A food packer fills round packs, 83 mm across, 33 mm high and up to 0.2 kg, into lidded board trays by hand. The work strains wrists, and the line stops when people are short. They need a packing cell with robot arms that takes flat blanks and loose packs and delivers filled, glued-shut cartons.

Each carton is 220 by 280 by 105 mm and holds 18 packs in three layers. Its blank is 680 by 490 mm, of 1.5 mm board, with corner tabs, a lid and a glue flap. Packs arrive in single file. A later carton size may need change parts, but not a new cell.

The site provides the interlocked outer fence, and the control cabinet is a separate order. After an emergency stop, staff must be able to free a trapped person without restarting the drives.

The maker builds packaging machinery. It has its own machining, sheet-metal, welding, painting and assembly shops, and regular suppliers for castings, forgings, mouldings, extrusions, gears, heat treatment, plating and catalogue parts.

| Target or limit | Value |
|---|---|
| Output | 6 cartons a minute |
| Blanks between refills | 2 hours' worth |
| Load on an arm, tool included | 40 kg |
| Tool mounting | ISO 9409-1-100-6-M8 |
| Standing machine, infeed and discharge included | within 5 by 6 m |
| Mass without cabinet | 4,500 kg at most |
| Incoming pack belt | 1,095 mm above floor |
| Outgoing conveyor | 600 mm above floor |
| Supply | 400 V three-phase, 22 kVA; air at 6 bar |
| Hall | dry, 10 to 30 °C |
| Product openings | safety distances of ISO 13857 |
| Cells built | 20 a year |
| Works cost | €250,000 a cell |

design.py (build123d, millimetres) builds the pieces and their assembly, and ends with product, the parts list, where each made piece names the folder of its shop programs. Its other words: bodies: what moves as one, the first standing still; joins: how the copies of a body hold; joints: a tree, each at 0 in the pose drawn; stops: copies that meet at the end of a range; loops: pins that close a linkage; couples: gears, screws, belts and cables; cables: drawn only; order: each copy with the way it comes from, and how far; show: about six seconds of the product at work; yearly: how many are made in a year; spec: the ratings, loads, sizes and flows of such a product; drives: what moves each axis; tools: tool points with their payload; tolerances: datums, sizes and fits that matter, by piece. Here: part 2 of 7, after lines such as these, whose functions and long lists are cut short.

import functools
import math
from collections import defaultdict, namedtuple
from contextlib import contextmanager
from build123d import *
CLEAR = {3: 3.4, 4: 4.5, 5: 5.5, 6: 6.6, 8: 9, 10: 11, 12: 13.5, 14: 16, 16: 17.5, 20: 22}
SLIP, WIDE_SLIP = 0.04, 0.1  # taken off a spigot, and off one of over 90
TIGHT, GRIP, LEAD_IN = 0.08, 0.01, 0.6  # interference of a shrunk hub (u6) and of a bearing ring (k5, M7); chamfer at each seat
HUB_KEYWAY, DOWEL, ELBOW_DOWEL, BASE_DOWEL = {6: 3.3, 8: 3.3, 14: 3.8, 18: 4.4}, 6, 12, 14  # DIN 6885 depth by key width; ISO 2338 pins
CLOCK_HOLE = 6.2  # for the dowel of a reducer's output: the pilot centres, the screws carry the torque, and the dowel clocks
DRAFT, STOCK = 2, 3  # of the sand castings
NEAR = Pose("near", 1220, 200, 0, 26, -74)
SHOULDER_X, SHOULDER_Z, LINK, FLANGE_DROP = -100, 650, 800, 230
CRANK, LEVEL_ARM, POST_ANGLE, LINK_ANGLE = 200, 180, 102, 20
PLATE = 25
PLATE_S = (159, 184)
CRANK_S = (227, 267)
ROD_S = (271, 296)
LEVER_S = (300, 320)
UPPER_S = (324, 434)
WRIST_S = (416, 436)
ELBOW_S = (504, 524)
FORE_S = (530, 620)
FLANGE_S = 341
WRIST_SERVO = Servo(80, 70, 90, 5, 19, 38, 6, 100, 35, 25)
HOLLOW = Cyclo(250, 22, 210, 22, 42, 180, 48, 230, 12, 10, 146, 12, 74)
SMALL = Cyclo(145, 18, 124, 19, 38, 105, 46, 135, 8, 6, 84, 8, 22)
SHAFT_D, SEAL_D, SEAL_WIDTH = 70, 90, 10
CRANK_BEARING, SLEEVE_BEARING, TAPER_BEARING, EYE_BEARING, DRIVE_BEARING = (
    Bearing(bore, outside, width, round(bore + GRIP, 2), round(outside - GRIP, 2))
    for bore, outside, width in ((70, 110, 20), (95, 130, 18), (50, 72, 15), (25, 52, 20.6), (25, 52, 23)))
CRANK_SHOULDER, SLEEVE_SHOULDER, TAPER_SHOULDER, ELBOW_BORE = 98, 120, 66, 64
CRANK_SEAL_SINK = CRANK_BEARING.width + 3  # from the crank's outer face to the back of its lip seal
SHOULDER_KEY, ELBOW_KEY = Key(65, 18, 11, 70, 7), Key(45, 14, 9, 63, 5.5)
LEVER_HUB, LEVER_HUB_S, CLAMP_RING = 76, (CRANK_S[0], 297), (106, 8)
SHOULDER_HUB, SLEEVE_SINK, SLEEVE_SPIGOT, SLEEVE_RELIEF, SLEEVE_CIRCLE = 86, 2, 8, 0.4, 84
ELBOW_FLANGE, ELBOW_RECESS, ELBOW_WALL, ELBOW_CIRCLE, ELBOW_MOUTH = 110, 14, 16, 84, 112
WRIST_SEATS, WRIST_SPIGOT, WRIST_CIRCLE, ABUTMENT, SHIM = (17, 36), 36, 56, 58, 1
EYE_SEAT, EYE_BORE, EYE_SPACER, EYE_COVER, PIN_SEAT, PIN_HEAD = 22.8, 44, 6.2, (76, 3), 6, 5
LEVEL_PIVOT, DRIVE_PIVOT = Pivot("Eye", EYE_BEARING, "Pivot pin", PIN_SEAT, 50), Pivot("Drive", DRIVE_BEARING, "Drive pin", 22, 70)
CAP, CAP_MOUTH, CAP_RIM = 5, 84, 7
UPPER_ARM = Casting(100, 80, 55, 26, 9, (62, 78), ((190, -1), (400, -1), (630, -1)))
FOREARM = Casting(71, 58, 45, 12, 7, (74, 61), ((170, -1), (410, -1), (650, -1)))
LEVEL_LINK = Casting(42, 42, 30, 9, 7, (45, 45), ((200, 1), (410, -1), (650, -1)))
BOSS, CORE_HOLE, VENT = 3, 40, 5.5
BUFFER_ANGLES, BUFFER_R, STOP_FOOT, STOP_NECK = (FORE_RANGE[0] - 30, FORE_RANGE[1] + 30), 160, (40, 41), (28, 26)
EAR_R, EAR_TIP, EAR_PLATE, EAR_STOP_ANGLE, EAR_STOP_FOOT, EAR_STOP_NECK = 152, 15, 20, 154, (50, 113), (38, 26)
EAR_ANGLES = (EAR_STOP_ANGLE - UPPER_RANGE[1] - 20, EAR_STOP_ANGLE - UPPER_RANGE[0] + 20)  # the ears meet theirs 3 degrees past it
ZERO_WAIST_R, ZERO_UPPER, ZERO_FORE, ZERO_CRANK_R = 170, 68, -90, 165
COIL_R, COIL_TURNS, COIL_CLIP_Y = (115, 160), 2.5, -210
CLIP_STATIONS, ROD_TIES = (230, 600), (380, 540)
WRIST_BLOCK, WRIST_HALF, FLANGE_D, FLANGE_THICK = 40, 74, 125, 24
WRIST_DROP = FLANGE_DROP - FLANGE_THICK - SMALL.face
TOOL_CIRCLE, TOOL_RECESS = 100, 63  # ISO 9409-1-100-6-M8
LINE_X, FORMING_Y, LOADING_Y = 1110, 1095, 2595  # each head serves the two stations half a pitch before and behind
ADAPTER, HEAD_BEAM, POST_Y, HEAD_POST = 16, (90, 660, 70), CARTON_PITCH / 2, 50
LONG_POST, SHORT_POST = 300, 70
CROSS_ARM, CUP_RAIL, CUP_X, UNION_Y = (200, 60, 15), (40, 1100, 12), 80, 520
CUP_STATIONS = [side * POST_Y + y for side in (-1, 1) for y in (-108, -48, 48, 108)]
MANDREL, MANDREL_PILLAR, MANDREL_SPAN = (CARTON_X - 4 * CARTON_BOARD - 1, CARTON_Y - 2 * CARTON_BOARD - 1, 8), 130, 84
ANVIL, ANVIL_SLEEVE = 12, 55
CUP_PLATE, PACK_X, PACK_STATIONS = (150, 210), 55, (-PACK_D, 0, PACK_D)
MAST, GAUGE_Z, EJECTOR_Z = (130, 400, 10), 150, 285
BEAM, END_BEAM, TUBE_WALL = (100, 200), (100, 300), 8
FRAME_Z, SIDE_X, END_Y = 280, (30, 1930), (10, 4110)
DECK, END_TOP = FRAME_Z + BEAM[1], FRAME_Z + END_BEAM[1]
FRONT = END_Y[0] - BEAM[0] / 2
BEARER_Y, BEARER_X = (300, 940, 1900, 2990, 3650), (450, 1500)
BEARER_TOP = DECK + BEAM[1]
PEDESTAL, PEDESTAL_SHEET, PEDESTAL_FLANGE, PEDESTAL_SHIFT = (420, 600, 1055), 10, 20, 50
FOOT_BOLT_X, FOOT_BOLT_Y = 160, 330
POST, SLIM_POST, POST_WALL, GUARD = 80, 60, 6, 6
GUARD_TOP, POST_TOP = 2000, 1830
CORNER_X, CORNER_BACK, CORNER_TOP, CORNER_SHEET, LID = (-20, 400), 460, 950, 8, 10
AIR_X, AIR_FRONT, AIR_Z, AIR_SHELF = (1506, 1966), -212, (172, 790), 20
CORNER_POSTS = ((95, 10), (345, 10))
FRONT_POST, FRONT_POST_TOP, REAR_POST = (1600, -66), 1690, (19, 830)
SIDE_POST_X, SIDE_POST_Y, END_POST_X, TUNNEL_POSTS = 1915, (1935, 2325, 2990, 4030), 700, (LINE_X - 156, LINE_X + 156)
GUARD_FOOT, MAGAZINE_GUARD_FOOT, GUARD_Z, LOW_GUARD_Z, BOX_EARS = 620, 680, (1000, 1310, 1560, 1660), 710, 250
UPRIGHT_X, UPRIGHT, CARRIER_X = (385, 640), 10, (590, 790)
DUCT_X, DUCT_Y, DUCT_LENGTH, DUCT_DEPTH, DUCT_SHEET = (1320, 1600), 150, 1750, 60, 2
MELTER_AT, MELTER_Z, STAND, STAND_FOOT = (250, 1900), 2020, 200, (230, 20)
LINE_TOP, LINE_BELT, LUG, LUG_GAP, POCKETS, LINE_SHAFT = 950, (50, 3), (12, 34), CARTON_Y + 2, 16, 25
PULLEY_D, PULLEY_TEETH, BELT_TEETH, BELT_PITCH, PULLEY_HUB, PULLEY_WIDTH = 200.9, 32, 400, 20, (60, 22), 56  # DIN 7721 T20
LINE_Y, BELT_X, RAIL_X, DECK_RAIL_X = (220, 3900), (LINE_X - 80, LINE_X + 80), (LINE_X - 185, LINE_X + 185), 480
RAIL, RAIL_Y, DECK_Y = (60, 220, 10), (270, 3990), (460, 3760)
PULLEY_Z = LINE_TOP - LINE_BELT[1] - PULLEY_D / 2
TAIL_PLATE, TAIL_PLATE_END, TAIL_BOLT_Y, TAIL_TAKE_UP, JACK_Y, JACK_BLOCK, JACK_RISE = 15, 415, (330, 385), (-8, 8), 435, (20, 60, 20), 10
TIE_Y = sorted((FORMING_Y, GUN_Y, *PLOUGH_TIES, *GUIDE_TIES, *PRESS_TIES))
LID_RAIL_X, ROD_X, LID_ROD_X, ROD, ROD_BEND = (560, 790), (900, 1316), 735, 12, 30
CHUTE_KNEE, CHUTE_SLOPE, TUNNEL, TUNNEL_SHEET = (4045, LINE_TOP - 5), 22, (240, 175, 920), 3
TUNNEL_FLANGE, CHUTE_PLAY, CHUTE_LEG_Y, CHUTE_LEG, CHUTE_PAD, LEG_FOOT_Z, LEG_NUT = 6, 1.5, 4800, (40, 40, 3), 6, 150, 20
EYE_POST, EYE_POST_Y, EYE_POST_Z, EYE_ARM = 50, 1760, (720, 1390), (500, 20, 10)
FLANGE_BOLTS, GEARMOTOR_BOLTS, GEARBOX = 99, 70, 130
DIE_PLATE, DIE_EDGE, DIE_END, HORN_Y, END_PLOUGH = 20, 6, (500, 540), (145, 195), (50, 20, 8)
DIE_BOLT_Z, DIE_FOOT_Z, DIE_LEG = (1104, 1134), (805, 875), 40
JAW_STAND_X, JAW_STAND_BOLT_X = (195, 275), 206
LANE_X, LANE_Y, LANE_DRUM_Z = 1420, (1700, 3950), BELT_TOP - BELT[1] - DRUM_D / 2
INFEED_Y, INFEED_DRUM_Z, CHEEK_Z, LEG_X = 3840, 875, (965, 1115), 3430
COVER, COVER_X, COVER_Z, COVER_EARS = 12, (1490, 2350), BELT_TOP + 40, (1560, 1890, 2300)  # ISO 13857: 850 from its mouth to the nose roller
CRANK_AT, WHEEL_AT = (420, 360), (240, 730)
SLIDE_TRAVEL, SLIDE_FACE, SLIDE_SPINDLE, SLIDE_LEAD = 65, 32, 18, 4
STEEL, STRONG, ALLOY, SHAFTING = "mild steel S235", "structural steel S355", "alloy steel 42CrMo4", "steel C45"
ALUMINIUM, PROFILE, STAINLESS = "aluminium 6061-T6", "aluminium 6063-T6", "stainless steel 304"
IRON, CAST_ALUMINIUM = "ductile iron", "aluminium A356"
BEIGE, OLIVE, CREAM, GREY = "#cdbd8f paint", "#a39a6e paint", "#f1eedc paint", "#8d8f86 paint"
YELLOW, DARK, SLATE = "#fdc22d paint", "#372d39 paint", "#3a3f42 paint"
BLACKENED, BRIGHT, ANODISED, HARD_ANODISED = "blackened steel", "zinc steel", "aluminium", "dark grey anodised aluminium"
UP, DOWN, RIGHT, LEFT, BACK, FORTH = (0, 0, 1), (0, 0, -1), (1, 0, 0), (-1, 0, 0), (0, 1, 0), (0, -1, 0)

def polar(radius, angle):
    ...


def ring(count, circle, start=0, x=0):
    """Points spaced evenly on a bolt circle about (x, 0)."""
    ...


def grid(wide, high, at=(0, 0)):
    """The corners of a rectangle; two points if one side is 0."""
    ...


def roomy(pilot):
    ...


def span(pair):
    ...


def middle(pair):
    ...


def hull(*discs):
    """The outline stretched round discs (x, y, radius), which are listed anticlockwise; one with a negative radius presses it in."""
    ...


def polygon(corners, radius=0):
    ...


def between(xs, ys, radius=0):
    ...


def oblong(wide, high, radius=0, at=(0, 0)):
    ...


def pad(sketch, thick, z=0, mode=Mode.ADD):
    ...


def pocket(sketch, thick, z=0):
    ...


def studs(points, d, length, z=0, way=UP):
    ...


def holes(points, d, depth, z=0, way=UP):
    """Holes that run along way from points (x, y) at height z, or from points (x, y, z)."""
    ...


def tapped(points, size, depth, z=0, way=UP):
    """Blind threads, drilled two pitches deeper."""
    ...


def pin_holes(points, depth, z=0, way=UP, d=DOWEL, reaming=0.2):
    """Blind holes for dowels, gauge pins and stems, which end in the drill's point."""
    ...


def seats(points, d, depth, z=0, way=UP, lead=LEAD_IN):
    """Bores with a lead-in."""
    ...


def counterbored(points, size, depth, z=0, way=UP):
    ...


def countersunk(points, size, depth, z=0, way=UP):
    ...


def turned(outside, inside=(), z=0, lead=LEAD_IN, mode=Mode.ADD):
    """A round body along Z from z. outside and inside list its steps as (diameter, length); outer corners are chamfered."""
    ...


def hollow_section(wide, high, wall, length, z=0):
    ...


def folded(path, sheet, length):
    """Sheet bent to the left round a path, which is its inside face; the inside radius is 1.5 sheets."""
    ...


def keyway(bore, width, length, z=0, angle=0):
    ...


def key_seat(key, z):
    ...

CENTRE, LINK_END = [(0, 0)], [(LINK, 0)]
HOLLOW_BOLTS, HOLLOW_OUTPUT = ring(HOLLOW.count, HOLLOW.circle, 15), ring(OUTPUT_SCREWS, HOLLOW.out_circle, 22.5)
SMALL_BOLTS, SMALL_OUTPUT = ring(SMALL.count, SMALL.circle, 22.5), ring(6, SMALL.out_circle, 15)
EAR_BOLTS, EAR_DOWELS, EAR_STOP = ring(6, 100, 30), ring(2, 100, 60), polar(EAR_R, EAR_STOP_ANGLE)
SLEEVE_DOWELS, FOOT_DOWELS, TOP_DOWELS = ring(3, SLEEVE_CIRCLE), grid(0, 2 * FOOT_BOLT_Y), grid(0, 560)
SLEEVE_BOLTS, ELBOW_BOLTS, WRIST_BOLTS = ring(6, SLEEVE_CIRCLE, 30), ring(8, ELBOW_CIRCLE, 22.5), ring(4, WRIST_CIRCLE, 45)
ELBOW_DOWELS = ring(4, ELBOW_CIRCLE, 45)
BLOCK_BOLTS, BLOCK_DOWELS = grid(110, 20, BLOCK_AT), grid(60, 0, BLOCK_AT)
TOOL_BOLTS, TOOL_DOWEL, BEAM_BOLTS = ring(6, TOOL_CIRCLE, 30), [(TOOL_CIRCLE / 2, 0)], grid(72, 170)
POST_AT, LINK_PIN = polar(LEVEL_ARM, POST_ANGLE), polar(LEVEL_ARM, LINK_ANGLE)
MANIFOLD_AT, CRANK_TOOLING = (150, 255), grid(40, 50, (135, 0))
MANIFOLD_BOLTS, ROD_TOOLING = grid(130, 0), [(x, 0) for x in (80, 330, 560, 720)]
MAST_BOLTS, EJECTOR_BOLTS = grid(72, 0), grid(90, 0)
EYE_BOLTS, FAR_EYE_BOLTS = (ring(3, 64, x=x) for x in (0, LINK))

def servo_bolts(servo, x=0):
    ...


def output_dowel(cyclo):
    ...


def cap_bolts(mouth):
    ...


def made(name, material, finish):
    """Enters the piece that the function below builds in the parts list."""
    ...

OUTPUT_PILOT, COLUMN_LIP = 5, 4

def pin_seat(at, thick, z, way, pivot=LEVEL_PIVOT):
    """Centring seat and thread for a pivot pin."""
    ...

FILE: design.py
@made("Crank", STRONG, DARK)
def make_crank():
    thick = span(CRANK_S)
    with BuildPart() as crank:
        pad(hull((0, 0, 100), (CRANK, 0, 30)), thick)
        seats(CENTRE, roomy(HOLLOW.output), OUTPUT_PILOT)
        holes(CENTRE, HOLLOW.recess, thick)
        holes(CENTRE, CRANK_SHOULDER, CRANK_SEAL_SINK, thick, DOWN)
        seats(CENTRE, SEAL_D, SEAL_WIDTH, thick - CRANK_SEAL_SINK, DOWN)  # for a DIN 3760 seal
        seats(CENTRE, CRANK_BEARING.seat, CRANK_BEARING.width, thick, DOWN)
        counterbored(HOLLOW_OUTPUT, 12, thick, thick, DOWN)
        pin_seat((CRANK, 0), thick, thick, DOWN, DRIVE_PIVOT)
        holes(CRANK_TOOLING, CLEAR[8], thick)
        holes(output_dowel(HOLLOW), CLOCK_HOLE, thick)
        holes([(ZERO_CRANK_R, 0)], DOWEL, thick)
    return crank.part


def stop_post(foot, neck, screw):
    turned([foot, neck])
    holes(CENTRE, CLEAR[screw], foot[1] + neck[1])


@made("Stop post", ALLOY, BLACKENED)
def make_stop_post():
    with BuildPart() as post:
        stop_post(STOP_FOOT, STOP_NECK, 16)
    return post.part


@made("Shoulder stop post", ALLOY, BLACKENED)
def make_shoulder_stop_post():
    with BuildPart() as post:
        stop_post(EAR_STOP_FOOT, EAR_STOP_NECK, 20)
    return post.part


@made("Shoulder stop plate", STRONG, DARK)
def make_shoulder_stop_plate():
    ears, hub = [(*polar(EAR_R, angle), EAR_TIP) for angle in EAR_ANGLES], (0, 0, UPPER_ARM.bosses[0])
    with BuildPart() as plate:
        pad(hull(ears[0], hub, ears[1], hub), EAR_PLATE)
        holes(CENTRE, SHAFT_D + 6, EAR_PLATE)
        counterbored(EAR_BOLTS, 10, EAR_PLATE)
        holes(EAR_DOWELS + [ears[0][:2]], DOWEL, EAR_PLATE)
    return plate.part


@made("Level post", SHAFTING, BRIGHT)
def make_level_post():
    length, spigot = CRANK_S[1] - PLATE_S[1], PIN_SEAT - 1
    with BuildPart() as post:
        turned([(WRIST_SPIGOT - SLIP, spigot), (64, length)], z=-spigot)
        seats(CENTRE, EYE_BEARING.bore, PIN_SEAT, length, DOWN)
        tapped(CENTRE, 12, 24, length, DOWN)
        tapped(CENTRE, 12, 26, -spigot)
    return post.part


# ================================================================ Arm: links
def drafted(sketch, half, edge):
    """A body that is drawn from its middle plane both ways, with round edges."""
    with BuildPart(mode=Mode.PRIVATE) as body:
        extrude(sketch, half, dir=UP)
        draft(body.faces().filter_by(Axis.Z, reverse=True), Plane.XY, DRAFT)
        if edge:
            fillet(body.edges().group_by(Axis.Z)[-1], edge)
        mirror(about=Plane.XY)
    return body.part


def link_skin(link):
    """The outside of a cast link: a tapering beam, with a boss at each end that carries machining stock."""
    high = link.half + STOCK
    with BuildPart(mode=Mode.PRIVATE) as skin:
        add(drafted(hull((0, 0, link.root), (LINK, 0, link.tip)), link.half - BOSS, link.edge))
        for x, radius in zip((0, LINK), link.bosses):
            face = radius - high * math.tan(math.radians(DRAFT))
            section = polygon([(x, -high), (x + face, -high), (x + radius, 0), (x + face, high), (x, high)])
            revolve(Plane.XZ * section, Axis((x, 0, 0), UP))
    return skin.part


def link_room(link):
    """The cored hollow between the bosses."""
    slope = (link.tip - link.root) / LINK
    first = 0 if link.root > link.bosses[0] + 3 * link.wall else link.bosses[0] + (link.root - link.wall) / 2
    last = LINK - link.bosses[1] - (link.tip - link.wall) / 2
    ends = [(x, 0, link.root + slope * x - link.wall) for x in (first, last)]
    with BuildPart(mode=Mode.PRIVATE) as room:
        add(drafted(hull(*ends), link.half - BOSS - link.wall, max(link.edge - link.wall, 4)))
        for x, radius in zip((0, LINK), link.bosses):
            holes([(x, 0)], 2 * radius - link.wall, 2 * link.half, -link.half)
    return room.part


def clip_place(link, x):
    """A cable clip's seat on the upper edge of a link; Z points outward, X along the link."""
    lean = math.degrees(math.asin((link.root - link.tip) / LINK))
    return Rot(0, 0, -lean) * Pos(x, link.root, 0) * Rot(-90, 0, 0)


def vents(link):
    return [(x, 0) for x, _ in link.plugs[::2]]


def link_body(link):
    """A cast link with its bosses faced, its core holes bored and its clip seats tapped."""
    add(link_skin(link))
    add(link_room(link), mode=Mode.SUBTRACT)
    pad(between((-200, LINK + 200), (-200, 200)), 2 * link.half, -link.half, Mode.INTERSECT)
    for x, side in link.plugs:
        holes([(x, 0)], CORE_HOLE, link.half, way=(0, 0, side))
    holes(vents(link), VENT, 2 * link.half, -link.half)  # they hold the casting on the table
    for x in CLIP_STATIONS:
        seat = Plane(clip_place(link, x))
        holes([tuple(seat.origin)], 5, link.wall + 2, way=-seat.z_dir)


@made("Upper arm", IRON, YELLOW)
def make_upper_arm():
    half = UPPER_ARM.half
    with BuildPart() as arm:
        link_body(UPPER_ARM)
        seats(CENTRE, SHOULDER_KEY.shaft, 2 * half, -half)
        seats(CENTRE, CAP_MOUTH, 2 * half - SHOULDER_HUB, half, DOWN)
        keyway(SHOULDER_KEY.shaft, SHOULDER_KEY.width, SHOULDER_HUB, -half)
        tapped(cap_bolts(CAP_MOUTH), 4, 10, half, DOWN)
        tapped(EAR_BOLTS, 10, 18, -half)
        holes(EAR_DOWELS, DOWEL, 14, -half)
        holes(LINK_END, SLEEVE_SHOULDER, 2 * half, -half)
        for z, way in ((half, DOWN), (-half, UP)):
            seats(LINK_END, SLEEVE_BEARING.seat, SLEEVE_BEARING.width + SLEEVE_SINK, z, way)
    return arm.part


@made("Forearm", CAST_ALUMINIUM, YELLOW)
def make_forearm():
    half = FOREARM.half
    with BuildPart() as arm:
        link_body(FOREARM)
        seats(CENTRE, ELBOW_FLANGE, ELBOW_RECESS, -half)
        seats(CENTRE, ELBOW_MOUTH, 2 * half - ELBOW_RECESS - ELBOW_WALL, half, DOWN)
        holes(CENTRE, ELBOW_BORE, 2 * half, -half)
        holes(ELBOW_BOLTS, CLEAR[10], 2 * half, -half)
        holes(ELBOW_DOWELS, ELBOW_DOWEL, 2 * half, -half)
        tapped(cap_bolts(ELBOW_MOUTH), 4, 10, half, DOWN)
        holes(LINK_END, TAPER_SHOULDER, 2 * half, -half)
        seats(LINK_END, TAPER_BEARING.seat, WRIST_SEATS[0], -half)
        seats(LINK_END, CAP_MOUTH, 3, half, DOWN)
        seats(LINK_END, TAPER_BEARING.seat, WRIST_SEATS[1] - 3, half - 3, DOWN)
        tapped([(LINK + x, y) for x, y in cap_bolts(CAP_MOUTH)], 4, 10, half, DOWN)
    return arm.part


@made("Level link", CAST_ALUMINIUM, YELLOW)
def make_level_link():
    half = LEVEL_LINK.half
    with BuildPart() as link:
        link_body(LEVEL_LINK)
        holes(CENTRE + LINK_END, EYE_BORE, 2 * half, -half)
        seats(CENTRE, EYE_BEARING.seat, EYE_SEAT, half, DOWN)
        seats(LINK_END, EYE_BEARING.seat, EYE_SEAT, -half)
        tapped(EYE_BOLTS, 4, 10, half, DOWN)
        tapped(FAR_EYE_BOLTS, 4, 10, -half)
    return link.part


@made("Coupling rod", STRONG, DARK)
def make_coupling_rod():
    thick, eye, shank = span(ROD_S), EYE_COVER[0], 40
    with BuildPart() as rod:
        pad(between((0, LINK), (-shank / 2, shank / 2)), thick)
        studs(CENTRE + LINK_END, eye, thick)
        fillet([edge for edge in rod.edges().filter_by(Axis.Z) if math.isclose(abs(edge.center().Y), shank / 2)], 40)
        holes(CENTRE + LINK_END, EYE_BORE, thick)
        holes(ROD_TOOLING, CLEAR[6], thick)  # they hold the rod on the table
        seats(CENTRE + LINK_END, EYE_BEARING.seat, EYE_SEAT, thick, DOWN)
        tapped(EYE_BOLTS + FAR_EYE_BOLTS, 4, 10, thick, DOWN)
    return rod.part


@made("Eye cover", STEEL, BLACKENED)
def make_eye_cover():  # keeps the bearing's outer ring on its shoulder
    spigot, thick = EYE_SEAT - EYE_BEARING.width, EYE_COVER[1]
    with BuildPart() as cover:
        turned([(EYE_BEARING.outside - 0.2, spigot), EYE_COVER], [(EYE_BORE, spigot + thick)], -spigot, 0.4)
        countersunk(EYE_BOLTS, 4, thick, thick, DOWN)
    return cover.part


@made("Drive cover", STEEL, BLACKENED)
def make_drive_cover():  # clamps the drive rod's bearing, which stands proud of its eye
    thick = EYE_COVER[1]
    with BuildPart() as cover:
        turned([EYE_COVER], [(EYE_BORE, thick)], lead=0)
        countersunk(EYE_BOLTS, 4, thick, thick, DOWN)
    return cover.part


def pivot_pin(pivot):
    spigot, shank = pivot.seat - 1, EYE_SPACER + pivot.bearing.width
    turned([(pivot.bearing.bore - SLIP, spigot), (pivot.bearing.journal, shank), (32, PIN_HEAD)], [(CLEAR[12], spigot + shank + PIN_HEAD)], -spigot)


@made("Pivot pin", ALLOY, BRIGHT)
def make_pivot_pin():
    with BuildPart() as pin:
        pivot_pin(LEVEL_PIVOT)
    return pin.part


@made("Drive pin", ALLOY, BRIGHT)
def make_drive_pin():
    with BuildPart() as pin:
        pivot_pin(DRIVE_PIVOT)
    return pin.part


@made("Pivot spacer", ALLOY, BLACKENED)
def make_pivot_spacer():
    with BuildPart() as spacer:
        turned([(32, EYE_SPACER)], [(EYE_BEARING.bore + 0.1, EYE_SPACER)])
    return spacer.part


def cap(mouth):
    turned([(mouth - 0.2, 2), (mouth + 4 * CAP_RIM + 2, CAP)], z=-2, lead=1)
    countersunk(cap_bolts(mouth), 4, CAP, CAP, DOWN)


@made("Elbow cap", ALUMINIUM, "#202022 paint")
def make_elbow_cap():
    with BuildPart() as cover:
        cap(ELBOW_MOUTH)
    return cover.part


@made("Hub cap", ALUMINIUM, YELLOW)
def make_hub_cap():
    with BuildPart() as cover:
        cap(CAP_MOUTH)
    return cover.part


# ================================================================ Arm: elbow
SLEEVE_S = (LEVER_S[1] - SLEEVE_SPIGOT, ELBOW_S[0] + SLEEVE_SPIGOT)


@made("Elbow sleeve", ALLOY, YELLOW)
def make_elbow_sleeve():  # the elbow plate bears on its end face alone; the shoulder stands back
    shoulder, collar = UPPER_S[1] - SLEEVE_SINK, 5
    seat, width, spigot = TAPER_BEARING.seat, TAPER_BEARING.width, SLEEVE_BEARING.bore - WIDE_SLIP
    with BuildPart() as sleeve:
        turned([(spigot, SLEEVE_SPIGOT), (SLEEVE_BEARING.journal, shoulder - LEVER_S[1]), (105, collar),
                (116, ELBOW_S[0] - SLEEVE_RELIEF - shoulder - collar), (spigot, SLEEVE_RELIEF + SLEEVE_SPIGOT)],
               [(seat, width), (TAPER_SHOULDER, span(SLEEVE_S) - 2 * width), (seat, width)], SLEEVE_S[0])
        tapped(SLEEVE_BOLTS, 5, 13, SLEEVE_S[1], DOWN)
        tapped(ring(len(SLEEVE_BOLTS), SLEEVE_CIRCLE, 30 + POST_ANGLE - LINK_ANGLE), 5, 13, SLEEVE_S[0])
        holes(SLEEVE_DOWELS, DOWEL, 14, SLEEVE_S[1], DOWN)
        holes(ring(len(SLEEVE_DOWELS), SLEEVE_CIRCLE, POST_ANGLE - LINK_ANGLE), DOWEL, 14, SLEEVE_S[0])
    return sleeve.part


def sleeve_lever():
    """A lever that is centred, dowelled and screwed on an end of the elbow sleeve."""
    thick = span(ELBOW_S)
    pad(hull((0, 0, 74), (LEVEL_ARM, 0, 48)), thick)
    holes(CENTRE, TAPER_SHOULDER, thick)
    seats(CENTRE, SLEEVE_BEARING.bore, SLEEVE_SPIGOT)
    counterbored(SLEEVE_BOLTS, 5, thick, thick, DOWN)
    holes(SLEEVE_DOWELS, DOWEL, thick)


@made("Elbow plate", STRONG, YELLOW)
def make_elbow_plate():
    with BuildPart() as plate:
        sleeve_lever()
        pin_seat((LEVEL_ARM, 0), span(ELBOW_S), 0, UP)
    return plate.part


@made("Level lever", STRONG, DARK)
def make_level_lever():
    with BuildPart() as lever:
        sleeve_lever()
        pin_seat((LEVEL_ARM, 0), span(LEVER_S), span(LEVER_S), DOWN)
    return lever.part


ELBOW_FLANGE_S, ELBOW_DOWEL_SEAT = (ELBOW_S[1] + 2, FORE_S[0] + ELBOW_RECESS), 13


@made("Elbow shaft", ALLOY, BLACKENED)
def make_elbow_shaft():  # the lever's seat is ground to v6: the fit holds 2,600 N m at the least, and the key 1,350 more
    end = LEVER_HUB_S[0] + SHIM
    with BuildPart() as shaft:
        turned([(ELBOW_KEY.shaft + TIGHT, LEVER_HUB_S[1] - end), (TAPER_BEARING.journal, SLEEVE_S[1] - LEVER_HUB_S[1]),
                (ABUTMENT, ELBOW_FLANGE_S[0] - SLEEVE_S[1]), (ELBOW_FLANGE - WIDE_SLIP, span(ELBOW_FLANGE_S))], z=end)
        holes(ELBOW_BOLTS, 10, span(ELBOW_FLANGE_S), ELBOW_FLANGE_S[0])
        pin_holes(ELBOW_DOWELS, ELBOW_DOWEL_SEAT, ELBOW_FLANGE_S[1], DOWN, ELBOW_DOWEL)
        tapped(CENTRE, 12, 26, end)
        key_seat(ELBOW_KEY, middle(LEVER_HUB_S))
    return shaft.part


@made("Elbow clamp ring", SHAFTING, BLACKENED)
def make_elbow_clamp_ring():  # spreads the screws' full preload over the cast forearm, and keeps the dowels in
    with BuildPart() as clamp:
        turned([CLAMP_RING], [(ELBOW_BORE, CLAMP_RING[1])])
        holes(ELBOW_BOLTS, CLEAR[10], CLAMP_RING[1])
    return clamp.part


@made("Elbow spacer", STEEL, BLACKENED)
def make_elbow_spacer():  # faced to the measured gap between cone and shaft shoulder, for the preload of the tapered bearings
    length = SLEEVE_S[0] - LEVER_HUB_S[1]
    with BuildPart() as spacer:
        turned([(ABUTMENT, length)], [(TAPER_BEARING.bore + 0.2, length)])
    return spacer.part


@made("Sleeve spacer", STEEL, BLACKENED)
def make_sleeve_spacer():  # faced to length at fitting, for the preload of the sleeve's bearings
    length = UPPER_S[0] + SLEEVE_SINK - LEVER_S[1]
    with BuildPart() as spacer:
        turned([(105, length)], [(SLEEVE_BEARING.bore + 0.2, length)])
    return spacer.part


@made("Drive lever", STRONG, DARK)
def make_drive_lever():
    thick, hub = span(CRANK_S), span(LEVER_HUB_S)
    with BuildPart() as lever:
        pad(hull((0, 0, 70), (CRANK, 0, 30)), thick)
        studs(CENTRE, LEVER_HUB, hub)
        seats(CENTRE, ELBOW_KEY.shaft, hub, hub, DOWN)
        keyway(ELBOW_KEY.shaft, ELBOW_KEY.width, hub)
        holes(grid(0, 110), 10, thick)  # for a puller
        pin_seat((CRANK, 0), thick, thick, DOWN, DRIVE_PIVOT)
    return lever.part


@made("Shaft washer", SHAFTING, BLACKENED)
def make_shaft_washer():
    with BuildPart() as washer:
        turned([(ABUTMENT, 6)], [(CLEAR[12], 6)])
    return washer.part


# ================================================================ Arm: wrist
WRIST_BEARING_S = (FORE_S[0] + WRIST_SEATS[0] - TAPER_BEARING.width, FORE_S[1] - WRIST_SEATS[1] + TAPER_BEARING.width)


@made("Wrist shaft", ALLOY, CREAM)
def make_wrist_shaft():
    spigot, collar, end = 10, 6, WRIST_BEARING_S[1] - SHIM
    with BuildPart() as shaft:
        turned([(WRIST_SPIGOT - SLIP, spigot), (76, WRIST_BEARING_S[0] - collar - WRIST_S[1]), (ABUTMENT, collar),
                (TAPER_BEARING.journal, end - WRIST_BEARING_S[0])], z=WRIST_S[1] - spigot)
        tapped(WRIST_BOLTS, 8, 18, WRIST_S[1])
        tapped(CENTRE, 12, 26, end, DOWN)
    return shaft.part


@made("Wrist plate", STRONG, DARK)
def make_wrist_plate():
    thick, corner = span(WRIST_S), 12
    with BuildPart() as plate:
        pad(hull((-10, 0, 58), (-58, corner - WRIST_DROP - 6, corner), (58, corner - WRIST_DROP - 6, corner), (*LINK_PIN, 30)), thick)
        seats(CENTRE, WRIST_SPIGOT, thick, thick, DOWN)
        holes(WRIST_BOLTS + BLOCK_BOLTS, CLEAR[8], thick)
        holes(BLOCK_DOWELS, DOWEL, thick)
        pin_seat(LINK_PIN, thick, thick, DOWN)
    return plate.part


@made("Wrist housing", ALUMINIUM, DARK)
def make_wrist_housing():
    side = FLANGE_S - WRIST_S[0]
    with BuildPart() as housing:
        pad(between((-WRIST_HALF, WRIST_HALF), (side, WRIST_HALF), 6), WRIST_BLOCK)
        seats(CENTRE, roomy(SMALL.pilot), SMALL.back + 2)
        seats(CENTRE, WRIST_SERVO.pilot, WRIST_BLOCK, WRIST_BLOCK, DOWN)
        tapped(SMALL_BOLTS, SMALL.screw, 15)
        tapped(servo_bolts(WRIST_SERVO), WRIST_SERVO.screw, 14, WRIST_BLOCK, DOWN)
        tapped([(x, side, y + WRIST_DROP) for x, y in BLOCK_BOLTS], 8, 18, way=BACK)
        holes([(x, side, y + WRIST_DROP) for x, y in BLOCK_DOWELS], DOWEL, 14, way=BACK)
        tapped([(WRIST_HALF, 0, WRIST_BLOCK - 10)], 5, 10, way=LEFT)
        pin_holes([(-WRIST_HALF, 0, WRIST_BLOCK - 10)], 10, way=RIGHT)  # for the zero gauge
    return housing.part


@made("Tool flange", SHAFTING, BLACKENED)
def make_tool_flange():
    """Its face is ISO 9409-1-100-6-M8."""
    with BuildPart() as flange:
        turned([(SMALL.recess - SLIP, 4), (FLANGE_D, FLANGE_THICK)], z=-4)
        seats(CENTRE, TOOL_RECESS, 5, FLANGE_THICK, DOWN)
        counterbored(SMALL_OUTPUT, SMALL.out_screw, FLANGE_THICK, FLANGE_THICK, DOWN)
        holes(output_dowel(SMALL), CLOCK_HOLE, FLANGE_THICK)
        pin_holes([(-FLANGE_D / 2, 0, FLANGE_THICK / 2)], 10, way=RIGHT)  # for the zero gauge
        holes(TOOL_BOLTS, 8, FLANGE_THICK)
        holes(TOOL_DOWEL, 8, 15, FLANGE_THICK, DOWN)
    return flange.part


# ================================================================ Vacuum head
@made("Head adapter", ALUMINIUM, ANODISED)
def make_head_adapter():
    with BuildPart() as adapter:
        pad(oblong(FLANGE_D, 200, 20), ADAPTER, -ADAPTER)
        turned([(TOOL_RECESS - SLIP, 8)], z=-4)
        counterbored(TOOL_BOLTS, 8, ADAPTER, -ADAPTER)
        holes(BEAM_BOLTS + TOOL_DOWEL, 8, ADAPTER, -ADAPTER)
    return adapter.part


@made("Dark head beam", PROFILE, SLATE)
@made("Head beam", PROFILE, CREAM)
def make_head_beam():
    wide, length, high = HEAD_BEAM
    with BuildPart() as beam:
        pad(oblong(wide, high, 4), length, -length / 2)
        pocket(oblong(wide - 36, high - 20, 6), length, -length / 2)
        holes([(x, high / 2, z) for x, z in BEAM_BOLTS], CLEAR[8], high, way=FORTH)
        holes([(0, high / 2, z) for z in (-POST_Y, POST_Y)], CLEAR[10], high, way=FORTH)
        tapped(MAST_BOLTS, 8, 18, length / 2, DOWN)
        tapped([(-wide / 2, 0, -COIL_CLIP_Y)], 5, 10, way=RIGHT)
    return beam.part


def head_post(length):
    pad(oblong(HEAD_POST, HEAD_POST, 3), length)
    tapped(CENTRE, 10, 23)
    tapped(CENTRE, 10, 23, length, DOWN)


@made("Long head post", ALUMINIUM, CREAM)
def make_long_head_post():
    with BuildPart() as post:
        head_post(LONG_POST)
    return post.part


@made("Short head post", ALUMINIUM, CREAM)
def make_short_head_post():
    with BuildPart() as post:
        head_post(SHORT_POST)
    return post.part


@made("Cross arm", ALUMINIUM, SLATE)
def make_cross_arm():
    length, wide, thick = CROSS_ARM
    with BuildPart() as arm:
        pad(oblong(length, wide), thick)
        holes(CENTRE, CLEAR[10], thick)
        holes(grid(2 * CUP_X, 0) + grid(MANDREL_SPAN, 0), 8, thick)
    return arm.part


@made("Cup rail", ALUMINIUM, "#77797f paint")
def make_cup_rail():
    wide, length, thick = CUP_RAIL
    with BuildPart() as rail:
        pad(oblong(wide, length), thick)
        holes(grid(0, 2 * POST_Y), CLEAR[8], thick)
        holes([(0, y) for y in CUP_STATIONS], 16, thick)
        holes(grid(0, 2 * UNION_Y), 10, thick)
    return rail.part


MANDREL_CUPS = [(x, y - POST_Y) for x in (-CUP_X, CUP_X) for y in CUP_STATIONS if y > 0]


@made("Mandrel plate", ALUMINIUM, SLATE)
def make_mandrel_plate():  # the size of the carton's floor between its tabs, so that the walls fold on their creases
    wide, length, thick = MANDREL
    with BuildPart() as plate:
        pad(oblong(wide, length, 6), thick)
        holes(MANDREL_CUPS, 42, thick)
        countersunk(grid(MANDREL_SPAN, 0), 8, thick)
    return plate.part


@made("Anvil plate", ALUMINIUM, SLATE)
def make_anvil_plate():  # backs the four glued tabs from inside while the jaws press
    with BuildPart() as plate:
        pad(oblong(*MANDREL[:2], 3), ANVIL)
        for point in grid(0, 136):
            pocket(oblong(100, 88, 12, point), ANVIL)
        holes(MANDREL_CUPS, 29, ANVIL)
        holes(grid(MANDREL_SPAN, 0), CLEAR[8], ANVIL)
    return plate.part


@made("Cup plate", ALUMINIUM, SLATE)
def make_cup_plate():
    with BuildPart() as plate:
        pad(oblong(*CUP_PLATE, 10), CUP_RAIL[2])
        holes(CENTRE, CLEAR[10], CUP_RAIL[2])
        holes([(x, y) for x in (-PACK_X, PACK_X) for y in PACK_STATIONS], 16, CUP_RAIL[2])
    return plate.part


MAST_FOOT = -ADAPTER - HEAD_BEAM[2]


@made("Valve mast", ALUMINIUM, SLATE)
def make_valve_mast():
    wide, high, thick = MAST
    with BuildPart() as mast:
        pad(between((-wide / 2, wide / 2), (MAST_FOOT, MAST_FOOT + high), 8), thick)
        holes([(x, MAST_FOOT + HEAD_BEAM[2] / 2) for x, _ in MAST_BOLTS], CLEAR[8], thick)
        holes([(x, EJECTOR_Z) for x, _ in EJECTOR_BOLTS], 6, thick)
        holes([(0, GAUGE_Z)], 12, thick)
    return mast.part


@made("Beam bumper", "acetal (POM)", "#f1eedc plastic")
def make_beam_bumper():
    with BuildPart() as bumper:
        pad(oblong(MAST[0], HEAD_BEAM[2]), 25)
        holes(MAST_BOLTS, CLEAR[8], 25)
    return bumper.part


# ================================================================ Frame
SIDE_Y = (END_Y[0] + BEAM[0] / 2, END_Y[1] - BEAM[0] / 2)
CROSS_X = (SIDE_X[0] + BEAM[0] / 2, SIDE_X[1] - BEAM[0] / 2)
END_X = (SIDE_X[0] - BEAM[0] / 2, SIDE_X[1] + BEAM[0] / 2)
BEAM_Z = FRAME_Z + BEAM[1] / 2
SLIDE_BOLTS, CARRIAGE_BOLTS = grid(50, 40), grid(30, 36)
MAGAZINE_BOLTS = [(x, DECK - 35) for x in (1480, 1650, 1820)]
TRAY_BOLTS = [(SIDE_X[1] - 15, y) for y in (520, 1040, 1130, 1660)]
FAR_BUTTON_AT, UNIT_BOLTS = (1800, END_TOP - 45), grid(0, 130)
ISLAND_X, ISLAND_BOLTS, JUNCTION_Y = 1250, grid(320, 0), 3330
SPACER_BOLTS, HOSE_PORTS = (-25, 25), ((140, -60, 80), (270, -40, 130))
RAIL_BOLT_X = (DECK_RAIL_X + 35, RAIL_X[0] + 35, RAIL_X[1] - 35)


@made("End beam", STEEL, BEIGE)
def make_end_beam():
    wide, high = END_BEAM
    with BuildPart() as beam:
        hollow_section(wide, high, TUBE_WALL, span(END_X), END_X[0])
        for x, z, d in HOSE_PORTS:
            holes([(-wide / 2, z, x)], d, TUBE_WALL, way=RIGHT)
            holes([(wide / 2, z, x)], CLEAR[8], TUBE_WALL, way=LEFT)  # holds the beam on the table
        holes([(-15, high / 2, ISLAND_X + x) for x, _ in ISLAND_BOLTS], 6, TUBE_WALL, way=FORTH)
        holes([(wide / 2, high / 2 - 35, x + u) for x in BELT_X for u in SPACER_BOLTS], 6, TUBE_WALL, way=LEFT)
        holes([(wide / 2, FAR_BUTTON_AT[1] - FRAME_Z - high / 2, FAR_BUTTON_AT[0] + v) for _, v in UNIT_BOLTS], 6, TUBE_WALL, way=LEFT)
    return beam.part


@made("End beam cap", STEEL, BEIGE)
def make_end_beam_cap():
    with BuildPart() as lid:
        pad(oblong(END_BEAM[0] - TUBE_WALL, END_BEAM[1] - TUBE_WALL, 12), 4)
    return lid.part


@made("Rear side beam", STEEL, BEIGE)
def make_rear_side_beam():
    with BuildPart() as beam:
        hollow_section(*BEAM, TUBE_WALL, span(SIDE_Y), SIDE_Y[0])
    return beam.part


@made("Front side beam", STEEL, BEIGE)
def make_front_side_beam():
    wide, high = BEAM
    y, z = CRANK_AT[0], CRANK_AT[1] - BEAM_Z
    with BuildPart() as beam:
        hollow_section(wide, high, TUBE_WALL, span(SIDE_Y), SIDE_Y[0])
        holes([(-wide / 2, z, y)], SLIDE_SPINDLE + 4, wide, way=RIGHT)
        holes([(-wide / 2, z + u, y + v) for u, v in SLIDE_BOLTS], CLEAR[8], wide, way=RIGHT)
        holes([(SIDE_X[1] - u, high / 2, v) for u, v in TRAY_BOLTS], 6, TUBE_WALL, way=FORTH)
        holes([(wide / 2, 0, JUNCTION_Y + u) for u, _ in grid(BOX_EARS, 0)], 6, TUBE_WALL, way=LEFT)
    return beam.part


@made("Cross beam", STEEL, BEIGE)
def make_cross_beam():
    with BuildPart() as beam:
        hollow_section(*BEAM, TUBE_WALL, span(CROSS_X), CROSS_X[0])
    return beam.part

@made("Magazine beam", STEEL, BEIGE)
def make_magazine_beam():
    with BuildPart() as beam:
        hollow_section(*BEAM, TUBE_WALL, span(CROSS_X), CROSS_X[0])
        for side in (-1, 1):
            holes([(side * BEAM[0] / 2, z - BEAM_Z, x) for x, z in MAGAZINE_BOLTS], 8, TUBE_WALL, way=(-side, 0, 0))
    return beam.part


@made("Bearer", STEEL, "#6f6c5e paint")
def make_bearer():
    with BuildPart() as bearer:
        hollow_section(80, BEAM[1], TUBE_WALL, span(BEARER_X), BEARER_X[0])
        holes([(0, BEAM[1] / 2, x) for x in (*RAIL_BOLT_X, *(LANE_X + u for u in SPACER_BOLTS))], 8, TUBE_WALL, way=FORTH)
    return bearer.part


@made("Riser", STEEL, OLIVE)
def make_riser():
    with BuildPart() as riser:
        hollow_section(80, NEAR.riser, TUBE_WALL, PEDESTAL[0], -PEDESTAL[0] / 2)
    return riser.part


@made("Pedestal pad", STEEL, OLIVE)
def make_pedestal_pad():
    with BuildPart() as plate:
        pad(oblong(PEDESTAL[0], 60), PLATE)
        holes(grid(2 * FOOT_BOLT_X, 0), 20, PLATE)
        holes(CENTRE, BASE_DOWEL, PLATE)
    return plate.part


DUCT_FLOOR = FRAME_Z - DUCT_DEPTH
DUCT_PATH = [(DUCT_X[0], FRAME_Z), (DUCT_X[0], DUCT_FLOOR), (DUCT_X[1], DUCT_FLOOR), (DUCT_X[1], FRAME_Z)]


@made("Cable duct", STEEL, GREY)
def make_cable_duct():
    with BuildPart() as duct:
        folded(DUCT_PATH, DUCT_SHEET, DUCT_LENGTH)
    return duct.part


@made("Foot plate", STEEL, BEIGE)
def make_foot_plate():
    with BuildPart() as plate:
        pad(oblong(60, 60), 40, -40)
        holes(CENTRE, 24, 40, -40)
    return plate.part


def guard_post(side, foot, top, faces):
    """A square tube; faces lists (outward direction, distance from the middle) for each row of guard screws."""
    hollow_section(side, side, POST_WALL, top - foot, foot)
    for (x, y, _), off in faces:
        holes([(x * side / 2 - y * off, y * side / 2 + x * off, z) for z in (LOW_GUARD_Z, *GUARD_Z) if z > foot], 6, POST_WALL, way=(-x, -y, 0))


@made("Corner post", STEEL, BEIGE)
def make_corner_post():
    with BuildPart() as post:
        guard_post(POST, CORNER_TOP, POST_TOP, [(LEFT, 0), (BACK, 0)])
    return post.part


@made("Front post", STEEL, BEIGE)
def make_front_post():
    with BuildPart() as post:
        guard_post(POST, AIR_Z[1], FRONT_POST_TOP, [(BACK, 0)])
    return post.part


POST_ROW = 14


@made("Guard post", STEEL, BEIGE)
def make_guard_post():
    with BuildPart() as post:
        guard_post(SLIM_POST, DECK, POST_TOP, [(RIGHT, -POST_ROW), (RIGHT, POST_ROW), (BACK, 0)])
    return post.part


GUARD_REST = (45, 40, 12)


@made("Guard rest", STEEL, BEIGE)
def make_guard_rest():
    with BuildPart() as rest:
        pad(oblong(*GUARD_REST[:2]), GUARD_REST[2], -GUARD_REST[2])
    return rest.part


CORNER_PATH = [(CORNER_X[1], CORNER_BACK - CORNER_SHEET), (CORNER_X[0] + CORNER_SHEET, CORNER_BACK - CORNER_SHEET),
               (CORNER_X[0] + CORNER_SHEET, FRONT), (CORNER_X[1], FRONT)]


@made("Corner box", STEEL, BEIGE)
def make_corner_box():
    x, z = WHEEL_AT
    with BuildPart() as box:
        folded(CORNER_PATH, CORNER_SHEET, CORNER_TOP - LID - END_TOP)
        holes([(x, FRONT, z - END_TOP)], SLIDE_SPINDLE + 4, CORNER_SHEET, way=FORTH)
        holes([(x + u, FRONT, z + v - END_TOP) for u, v in SLIDE_BOLTS], CLEAR[8], CORNER_SHEET, way=FORTH)
    return box.part


@made("Corner sill", STEEL, "#5a4a3c paint")
def make_corner_sill():
    with BuildPart() as sill:
        pad(between((FRONT, CORNER_BACK - CORNER_SHEET), (END_TOP, WHEEL_AT[1] - 38)), CORNER_SHEET)
    return sill.part


@made("Corner lid", STEEL, BEIGE)
def make_corner_lid():
    with BuildPart() as lid:
        pad(between(CORNER_X, (FRONT - CORNER_SHEET, CORNER_BACK), 6), LID)
    return lid.part


CARRIER_BOLTS = [(CARRIER_X[0] + 25, z) for z in (1150, 1750)]
FRONT_GUARD_BOLTS = [(CARRIER_X[1] - 22, z) for z in GUARD_Z[1:]]


@made("Upright", STEEL, GREY)
def make_upright():
    (left, right), corner = UPRIGHT_X, 40
    with BuildPart() as plate:
        pad(polygon([(left, CORNER_TOP + 10), (right, CORNER_TOP + 10), (right, GUARD_TOP - corner), (right - corner, GUARD_TOP),
                     (left + 130, GUARD_TOP), (left + 90, GUARD_TOP - corner), (left + 70, 1500), (left, 1400)]), UPRIGHT)
        holes(CARRIER_BOLTS, CLEAR[8], UPRIGHT)
    return plate.part


@made("Guard carrier", STEEL, "#625a4a paint")
def make_guard_carrier():
    with BuildPart() as plate:
        pad(between(CARRIER_X, (1080, POST_TOP), 10), UPRIGHT)
        holes(CARRIER_BOLTS, 8, UPRIGHT)
        holes(FRONT_GUARD_BOLTS, 6, UPRIGHT)
    return plate.part


AIR_SHEET, AIR_BACK = 3, 8
AIR_PATH = [(AIR_X[0], FRONT), (AIR_X[0], AIR_FRONT), (AIR_X[1], AIR_FRONT)]
AIR_BOLT_X = (AIR_X[0] + 60, AIR_X[1] - 60)
COVER_STAY_AT = (AIR_BOLT_X[0], middle(AIR_Z))
AIR_COVER_BOLTS = [(x, z) for x in AIR_BOLT_X for z in (AIR_Z[0] + AIR_SHELF / 2, AIR_Z[1] - AIR_SHELF / 2)] + [COVER_STAY_AT]
BUTTON_AT, FILTER_AT = (1905, 690), (1905, 400)


@made("Air box back", STEEL, BEIGE)
def make_air_box_back():
    with BuildPart() as back:
        pad(between(AIR_X, (AIR_Z[0], AIR_Z[1] - AIR_SHELF)), AIR_BACK)
        holes([(x + u, z + v) for x, z in (BUTTON_AT, FILTER_AT) for u, v in UNIT_BOLTS], 6, AIR_BACK)
    return back.part


def air_shelf(back):
    pad(between(AIR_X, (AIR_FRONT, back), 6), AIR_SHELF)
    tapped([(x, AIR_FRONT, AIR_SHELF / 2) for x in AIR_BOLT_X], 6, 14, way=BACK)


@made("Air box top", STEEL, BEIGE)
def make_air_box_top():
    with BuildPart() as top:
        air_shelf(40)
    return top.part


AIR_PORT = (1700, -130)


@made("Air box floor", STEEL, BEIGE)
def make_air_box_floor():
    with BuildPart() as floor:
        air_shelf(FRONT - AIR_BACK)
        pocket(oblong(200, 90, 20, AIR_PORT), AIR_SHELF)  # for hoses and cables
    return floor.part


@made("Air box stay", STEEL, BEIGE)
def make_air_box_stay():  # takes the screw halfway up one side of the cover
    length = FRONT - AIR_BACK - AIR_FRONT
    with BuildPart() as stay:
        studs(CENTRE, 20, length)
        tapped(CENTRE, 6, 14, length, DOWN)
    return stay.part


@made("Air box cover", STEEL, BEIGE)
def make_air_box_cover():
    with BuildPart() as cover:
        folded(AIR_PATH, AIR_SHEET, span(AIR_Z))
        holes([(x, AIR_FRONT, z - AIR_Z[0]) for x, z in AIR_COVER_BOLTS], 7, AIR_SHEET, way=FORTH)
    return cover.part


SHELF, MELTER_BOLTS, MELTER_LEAD = 15, grid(280, 320), -72


@made("Melter foot", STEEL, OLIVE)
def make_melter_foot():
    side, thick = STAND_FOOT
    with BuildPart() as foot:
        pad(oblong(side, side, 10), thick)
        holes([(0, MELTER_LEAD)], 30, thick)
    return foot.part


@made("Melter stand", STEEL, OLIVE)
def make_melter_stand():
    foot = DECK + STAND_FOOT[1]
    with BuildPart() as stand:
        hollow_section(STAND, STAND, TUBE_WALL, MELTER_Z - SHELF - foot, foot)
    return stand.part


@made("Melter shelf", STEEL, DARK)
def make_melter_shelf():
    with BuildPart() as shelf:
        pad(oblong(340, 380, 10), SHELF, -SHELF)
        holes(MELTER_BOLTS, CLEAR[10], SHELF, -SHELF)
        holes(CENTRE, 60, SHELF, -SHELF)
    return shelf.part


# ================================================================ Guards
# They close the two ends and parts of the sides only; the site's interlocked fence must enclose the arms' reach
LEFT_GUARD_X, SIDE_GUARD_X = CORNER_POSTS[0][0] - POST / 2 - GUARD, SIDE_POST_X + SLIM_POST / 2
GUARD_ROWS = {
    "Rear guard": (CORNER_POSTS[0][1], REAR_POST[1] + POST_ROW),
    "Corner guard": tuple(x for x, _ in CORNER_POSTS),
    "Front guard": (FRONT_POST[0],),
    "Magazine guard": (SIDE_POST_Y[0] + POST_ROW, SIDE_POST_Y[1] - POST_ROW),
    "Side guard": (SIDE_POST_Y[1] + POST_ROW, SIDE_POST_Y[2] - POST_ROW),
    "Infeed guard": (SIDE_POST_Y[2] + POST_ROW, SIDE_POST_Y[3] + POST_ROW),
    "Narrow end guard": (END_POST_X, TUNNEL_POSTS[0] + POST_ROW, TUNNEL_POSTS[1] - POST_ROW),
    "Wide end guard": (TUNNEL_POSTS[1] + POST_ROW, SIDE_POST_X),
}


def guard_bolts(name):
    levels = GUARD_Z if name in ("Rear guard", "Corner guard", "Front guard") else (LOW_GUARD_Z, *GUARD_Z)
    return [(u, z) for u in GUARD_ROWS[name] for z in levels]


def guard(name, along, foot=GUARD_FOOT, top=GUARD_TOP):
    pad(between(along, (foot, top), 8), GUARD)
    holes(guard_bolts(name), 7, GUARD)


@made("Rear guard", "PC", "clear")
def make_rear_guard():
    with BuildPart() as panel:
        guard("Rear guard", (FRONT, REAR_POST[1] + 40), CORNER_TOP + 10)
    return panel.part


@made("Corner guard", "PC", "clear")
def make_corner_guard():
    with BuildPart() as panel:
        guard("Corner guard", (60, 540), CORNER_TOP + 10)
    return panel.part


@made("Front guard", "PC", "clear")
def make_front_guard():
    with BuildPart() as panel:
        guard("Front guard", (CARRIER_X[1] - 45, FRONT_POST[0] + 30), AIR_Z[1] + 10, 1800)
        holes(FRONT_GUARD_BOLTS, 7, GUARD)
    return panel.part


@made("Magazine guard", "PC", "clear")
def make_magazine_guard():
    with BuildPart() as panel:
        guard("Magazine guard", (1700, SIDE_POST_Y[1] - 1), MAGAZINE_GUARD_FOOT)
    return panel.part


@made("Side guard", "PC", "clear")
def make_side_guard():
    with BuildPart() as panel:
        guard("Side guard", (SIDE_POST_Y[1] + 1, SIDE_POST_Y[2] - 1))
    return panel.part


@made("Infeed guard", "PC", "clear")
def make_infeed_guard():
    with BuildPart() as panel:
        guard("Infeed guard", (SIDE_POST_Y[2] + 1, SIDE_Y[1]))
        pocket(between((INFEED_Y - 60, INFEED_Y + 60), (GUARD_FOOT - 50, COVER_Z + COVER + 5), 8), GUARD)  # post, cheeks and cover fill it
    return panel.part


@made("Narrow end guard", "PC", "clear")
def make_narrow_end_guard():
    with BuildPart() as panel:
        guard("Narrow end guard", (END_POST_X - 30, TUNNEL_POSTS[1] - 1))
        pocket(oblong(TUNNEL[0] + 6, span(WINDOW_Z) + 20, 10, (LINE_X, middle(WINDOW_Z))), GUARD)  # the cartons' way out
    return panel.part


@made("Wide end guard", "PC", "clear")
def make_wide_end_guard():
    with BuildPart() as panel:
        guard("Wide end guard", (TUNNEL_POSTS[1] + 1, SIDE_GUARD_X))
    return panel.part


# ================================================================ Discharge: a chute under a tunnel, down to the site's conveyor
SLOPE = math.radians(CHUTE_SLOPE)
TUNNEL_Y = SIDE_Y[1] + GUARD + TUNNEL_FLANGE
TUNNEL_Z = CHUTE_KNEE[1] - (TUNNEL_Y - CHUTE_KNEE[0]) * math.tan(SLOPE)
TUNNEL_WALL = TUNNEL[1] - 3 * TUNNEL_SHEET
TUNNEL_MITRE, WINDOW_Z = TUNNEL_WALL * math.tan(SLOPE), (LINE_TOP - 16, LINE_TOP + 160)
TUNNEL_PATH = [(TUNNEL[0] / 2, 0), (TUNNEL[0] / 2, TUNNEL[1]), (-TUNNEL[0] / 2, TUNNEL[1]), (-TUNNEL[0] / 2, 0)]
CHUTE_PATH = [tuple(Vector(TUNNEL_Y, TUNNEL_Z) + Vector(polar(TUNNEL[2] - TUNNEL_MITRE, -CHUTE_SLOPE)))[:2], CHUTE_KNEE, (LINE_Y[1], CHUTE_KNEE[1])]
TUNNEL_BOLTS = [(x, z) for x in GUARD_ROWS["Narrow end guard"][1:] for z in (LOW_GUARD_Z, GUARD_Z[0])]


@made("Tunnel flange", STAINLESS, "stainless steel")
def make_tunnel_flange():
    with BuildPart() as flange:
        pad(between(TUNNEL_POSTS, (LOW_GUARD_Z - 20, WINDOW_Z[1] + 40), 8), TUNNEL_FLANGE)
        pocket(oblong(TUNNEL[0] + CHUTE_PLAY, span(WINDOW_Z), at=(LINE_X, middle(WINDOW_Z))), TUNNEL_FLANGE)
        holes(TUNNEL_BOLTS, 7, TUNNEL_FLANGE)
    return flange.part


@made("Tunnel", STAINLESS, "stainless steel")
def make_tunnel():
    with BuildPart() as tunnel:
        folded(TUNNEL_PATH, TUNNEL_SHEET, TUNNEL[2])
        extrude(Plane.YZ * polygon([(0, 0), (TUNNEL_WALL, 0), (0, TUNNEL_MITRE)]), TUNNEL[0], both=True, mode=Mode.SUBTRACT)
    return tunnel.part


@made("Chute", STAINLESS, "stainless steel")
def make_chute():
    tongue = span(BELT_X) - PULLEY_WIDTH - 8  # it reaches in between the belts
    beside = Pos(*CHUTE_KNEE) * Rot(0, 0, -CHUTE_SLOPE) * between((-200, 15), (-100, 20))
    with BuildPart() as chute:
        folded(CHUTE_PATH, TUNNEL_SHEET, TUNNEL[0])
        for z in (0, (TUNNEL[0] + tongue) / 2):
            pocket(beside, (TUNNEL[0] - tongue) / 2, z)
    return chute.part


CHUTE_SEAT = Pos(0, 0, CHUTE_KNEE[1] - (CHUTE_LEG_Y - CHUTE_KNEE[0]) * math.tan(SLOPE) - CHUTE_PAD / math.cos(SLOPE)) * Rot(-CHUTE_SLOPE, 0, 0)


@made("Chute pad", STAINLESS, "stainless steel")
def make_chute_pad():  # takes the leg's push out to the tunnel's walls
    with BuildPart() as plate:
        pad(oblong(TUNNEL[0] - 10, 80), CHUTE_PAD)
    return plate.part


@made("Chute leg", STAINLESS, "stainless steel")
def make_chute_leg():
    with BuildPart() as leg:
        hollow_section(*CHUTE_LEG, LINE_TOP, LEG_FOOT_Z + LEG_NUT)
        split(bisect_by=Plane(CHUTE_SEAT), keep=Keep.BOTTOM)
    return leg.part


@made("Chute leg end", STAINLESS, "stainless steel")
def make_chute_leg_end():
    with BuildPart() as end:
        pad(oblong(50, 50), LEG_NUT)
        holes(CENTRE, 16, LEG_NUT)
    return end.part


# ================================================================ Carton line
GEARMOTOR_HOLES = grid(GEARMOTOR_BOLTS, GEARMOTOR_BOLTS)
SHAFT_HOLE, ALIGNING_HOLE, SHAFT_ENDS = 32, 17.5, (30, 40)
WEB_X = (DECK_RAIL_X + RAIL[2] / 2, RAIL_X[0] + RAIL[2] / 2, RAIL_X[1] - RAIL[2] / 2)
DECK_X, DECK_SHEET, DECK_TIES, STRIP_TIES = middle(LID_RAIL_X), 4, TIE_Y[:-2], (*TIE_Y[:-3], TIE_Y[-1])
TAIL_BOLTS, JACK_BOLTS = [(y, 0) for y in TAIL_BOLT_Y], grid(0, 40, (JACK_Y, 0))
DIE_BOLTS, DIE_FOOT_BOLTS = ([(side * middle(DIE_END), z) for side in (-1, 1) for z in levels] for levels in (DIE_BOLT_Z, DIE_FOOT_Z))
JAW_STAND_BOLTS = grid(0, 36, (JAW_STAND_BOLT_X, 0))
EYE_POST_BOLTS, EYE_ARM_BOLTS = grid(0, 110, (EYE_POST_Y, EYE_POST_Z[0] + 85)), grid(26, 0)


def line_rail(hand, along):
    """An angle that stands on its short leg, which points to hand."""
    foot, high, web = RAIL
    pad(polygon([(0, 0), (hand * foot, 0), (hand * foot, web), (hand * web, web), (hand * web, high), (0, high)]), span(along), along[0])
    holes([(hand * 35, 0, y) for y in BEARER_Y if y > along[0]], CLEAR[8], web, way=BACK)
    tapped([(hand * web / 2, high, y) for y in TIE_Y], 6, 18, way=FORTH)


def belt_rail(hand, head_bolts, head_d):
    """A rail with holes for the head shaft's bearing or gearmotor, for the tail's take-up and for the die."""
    z, web, way = PULLEY_Z - BEARER_TOP, RAIL[2], (hand, 0, 0)
    line_rail(hand, RAIL_Y)
    for points, y, d in ((CENTRE, LINE_Y[1], SHAFT_HOLE), (head_bolts, LINE_Y[1], head_d), (TAIL_BOLTS, 0, 15), (JACK_BOLTS, 0, CLEAR[8])):
        holes([(0, z + v, y + u) for u, v in points], d, web, way=way)
    holes([(0, v - BEARER_TOP, FORMING_Y + u) for u, v in DIE_FOOT_BOLTS], 6, web, way=way)


@made("Drive rail", PROFILE, "#4b4d55 paint")
def make_drive_rail():
    with BuildPart() as rail:
        belt_rail(-1, GEARMOTOR_HOLES, CLEAR[8])
    return rail.part


@made("Line rail", PROFILE, "#4b4d55 paint")
def make_line_rail():
    with BuildPart() as rail:
        belt_rail(1, grid(FLANGE_BOLTS, 0), ALIGNING_HOLE)
        holes([(0, z - BEARER_TOP, y) for y, z in EYE_POST_BOLTS], 6, RAIL[2], way=RIGHT)
    return rail.part
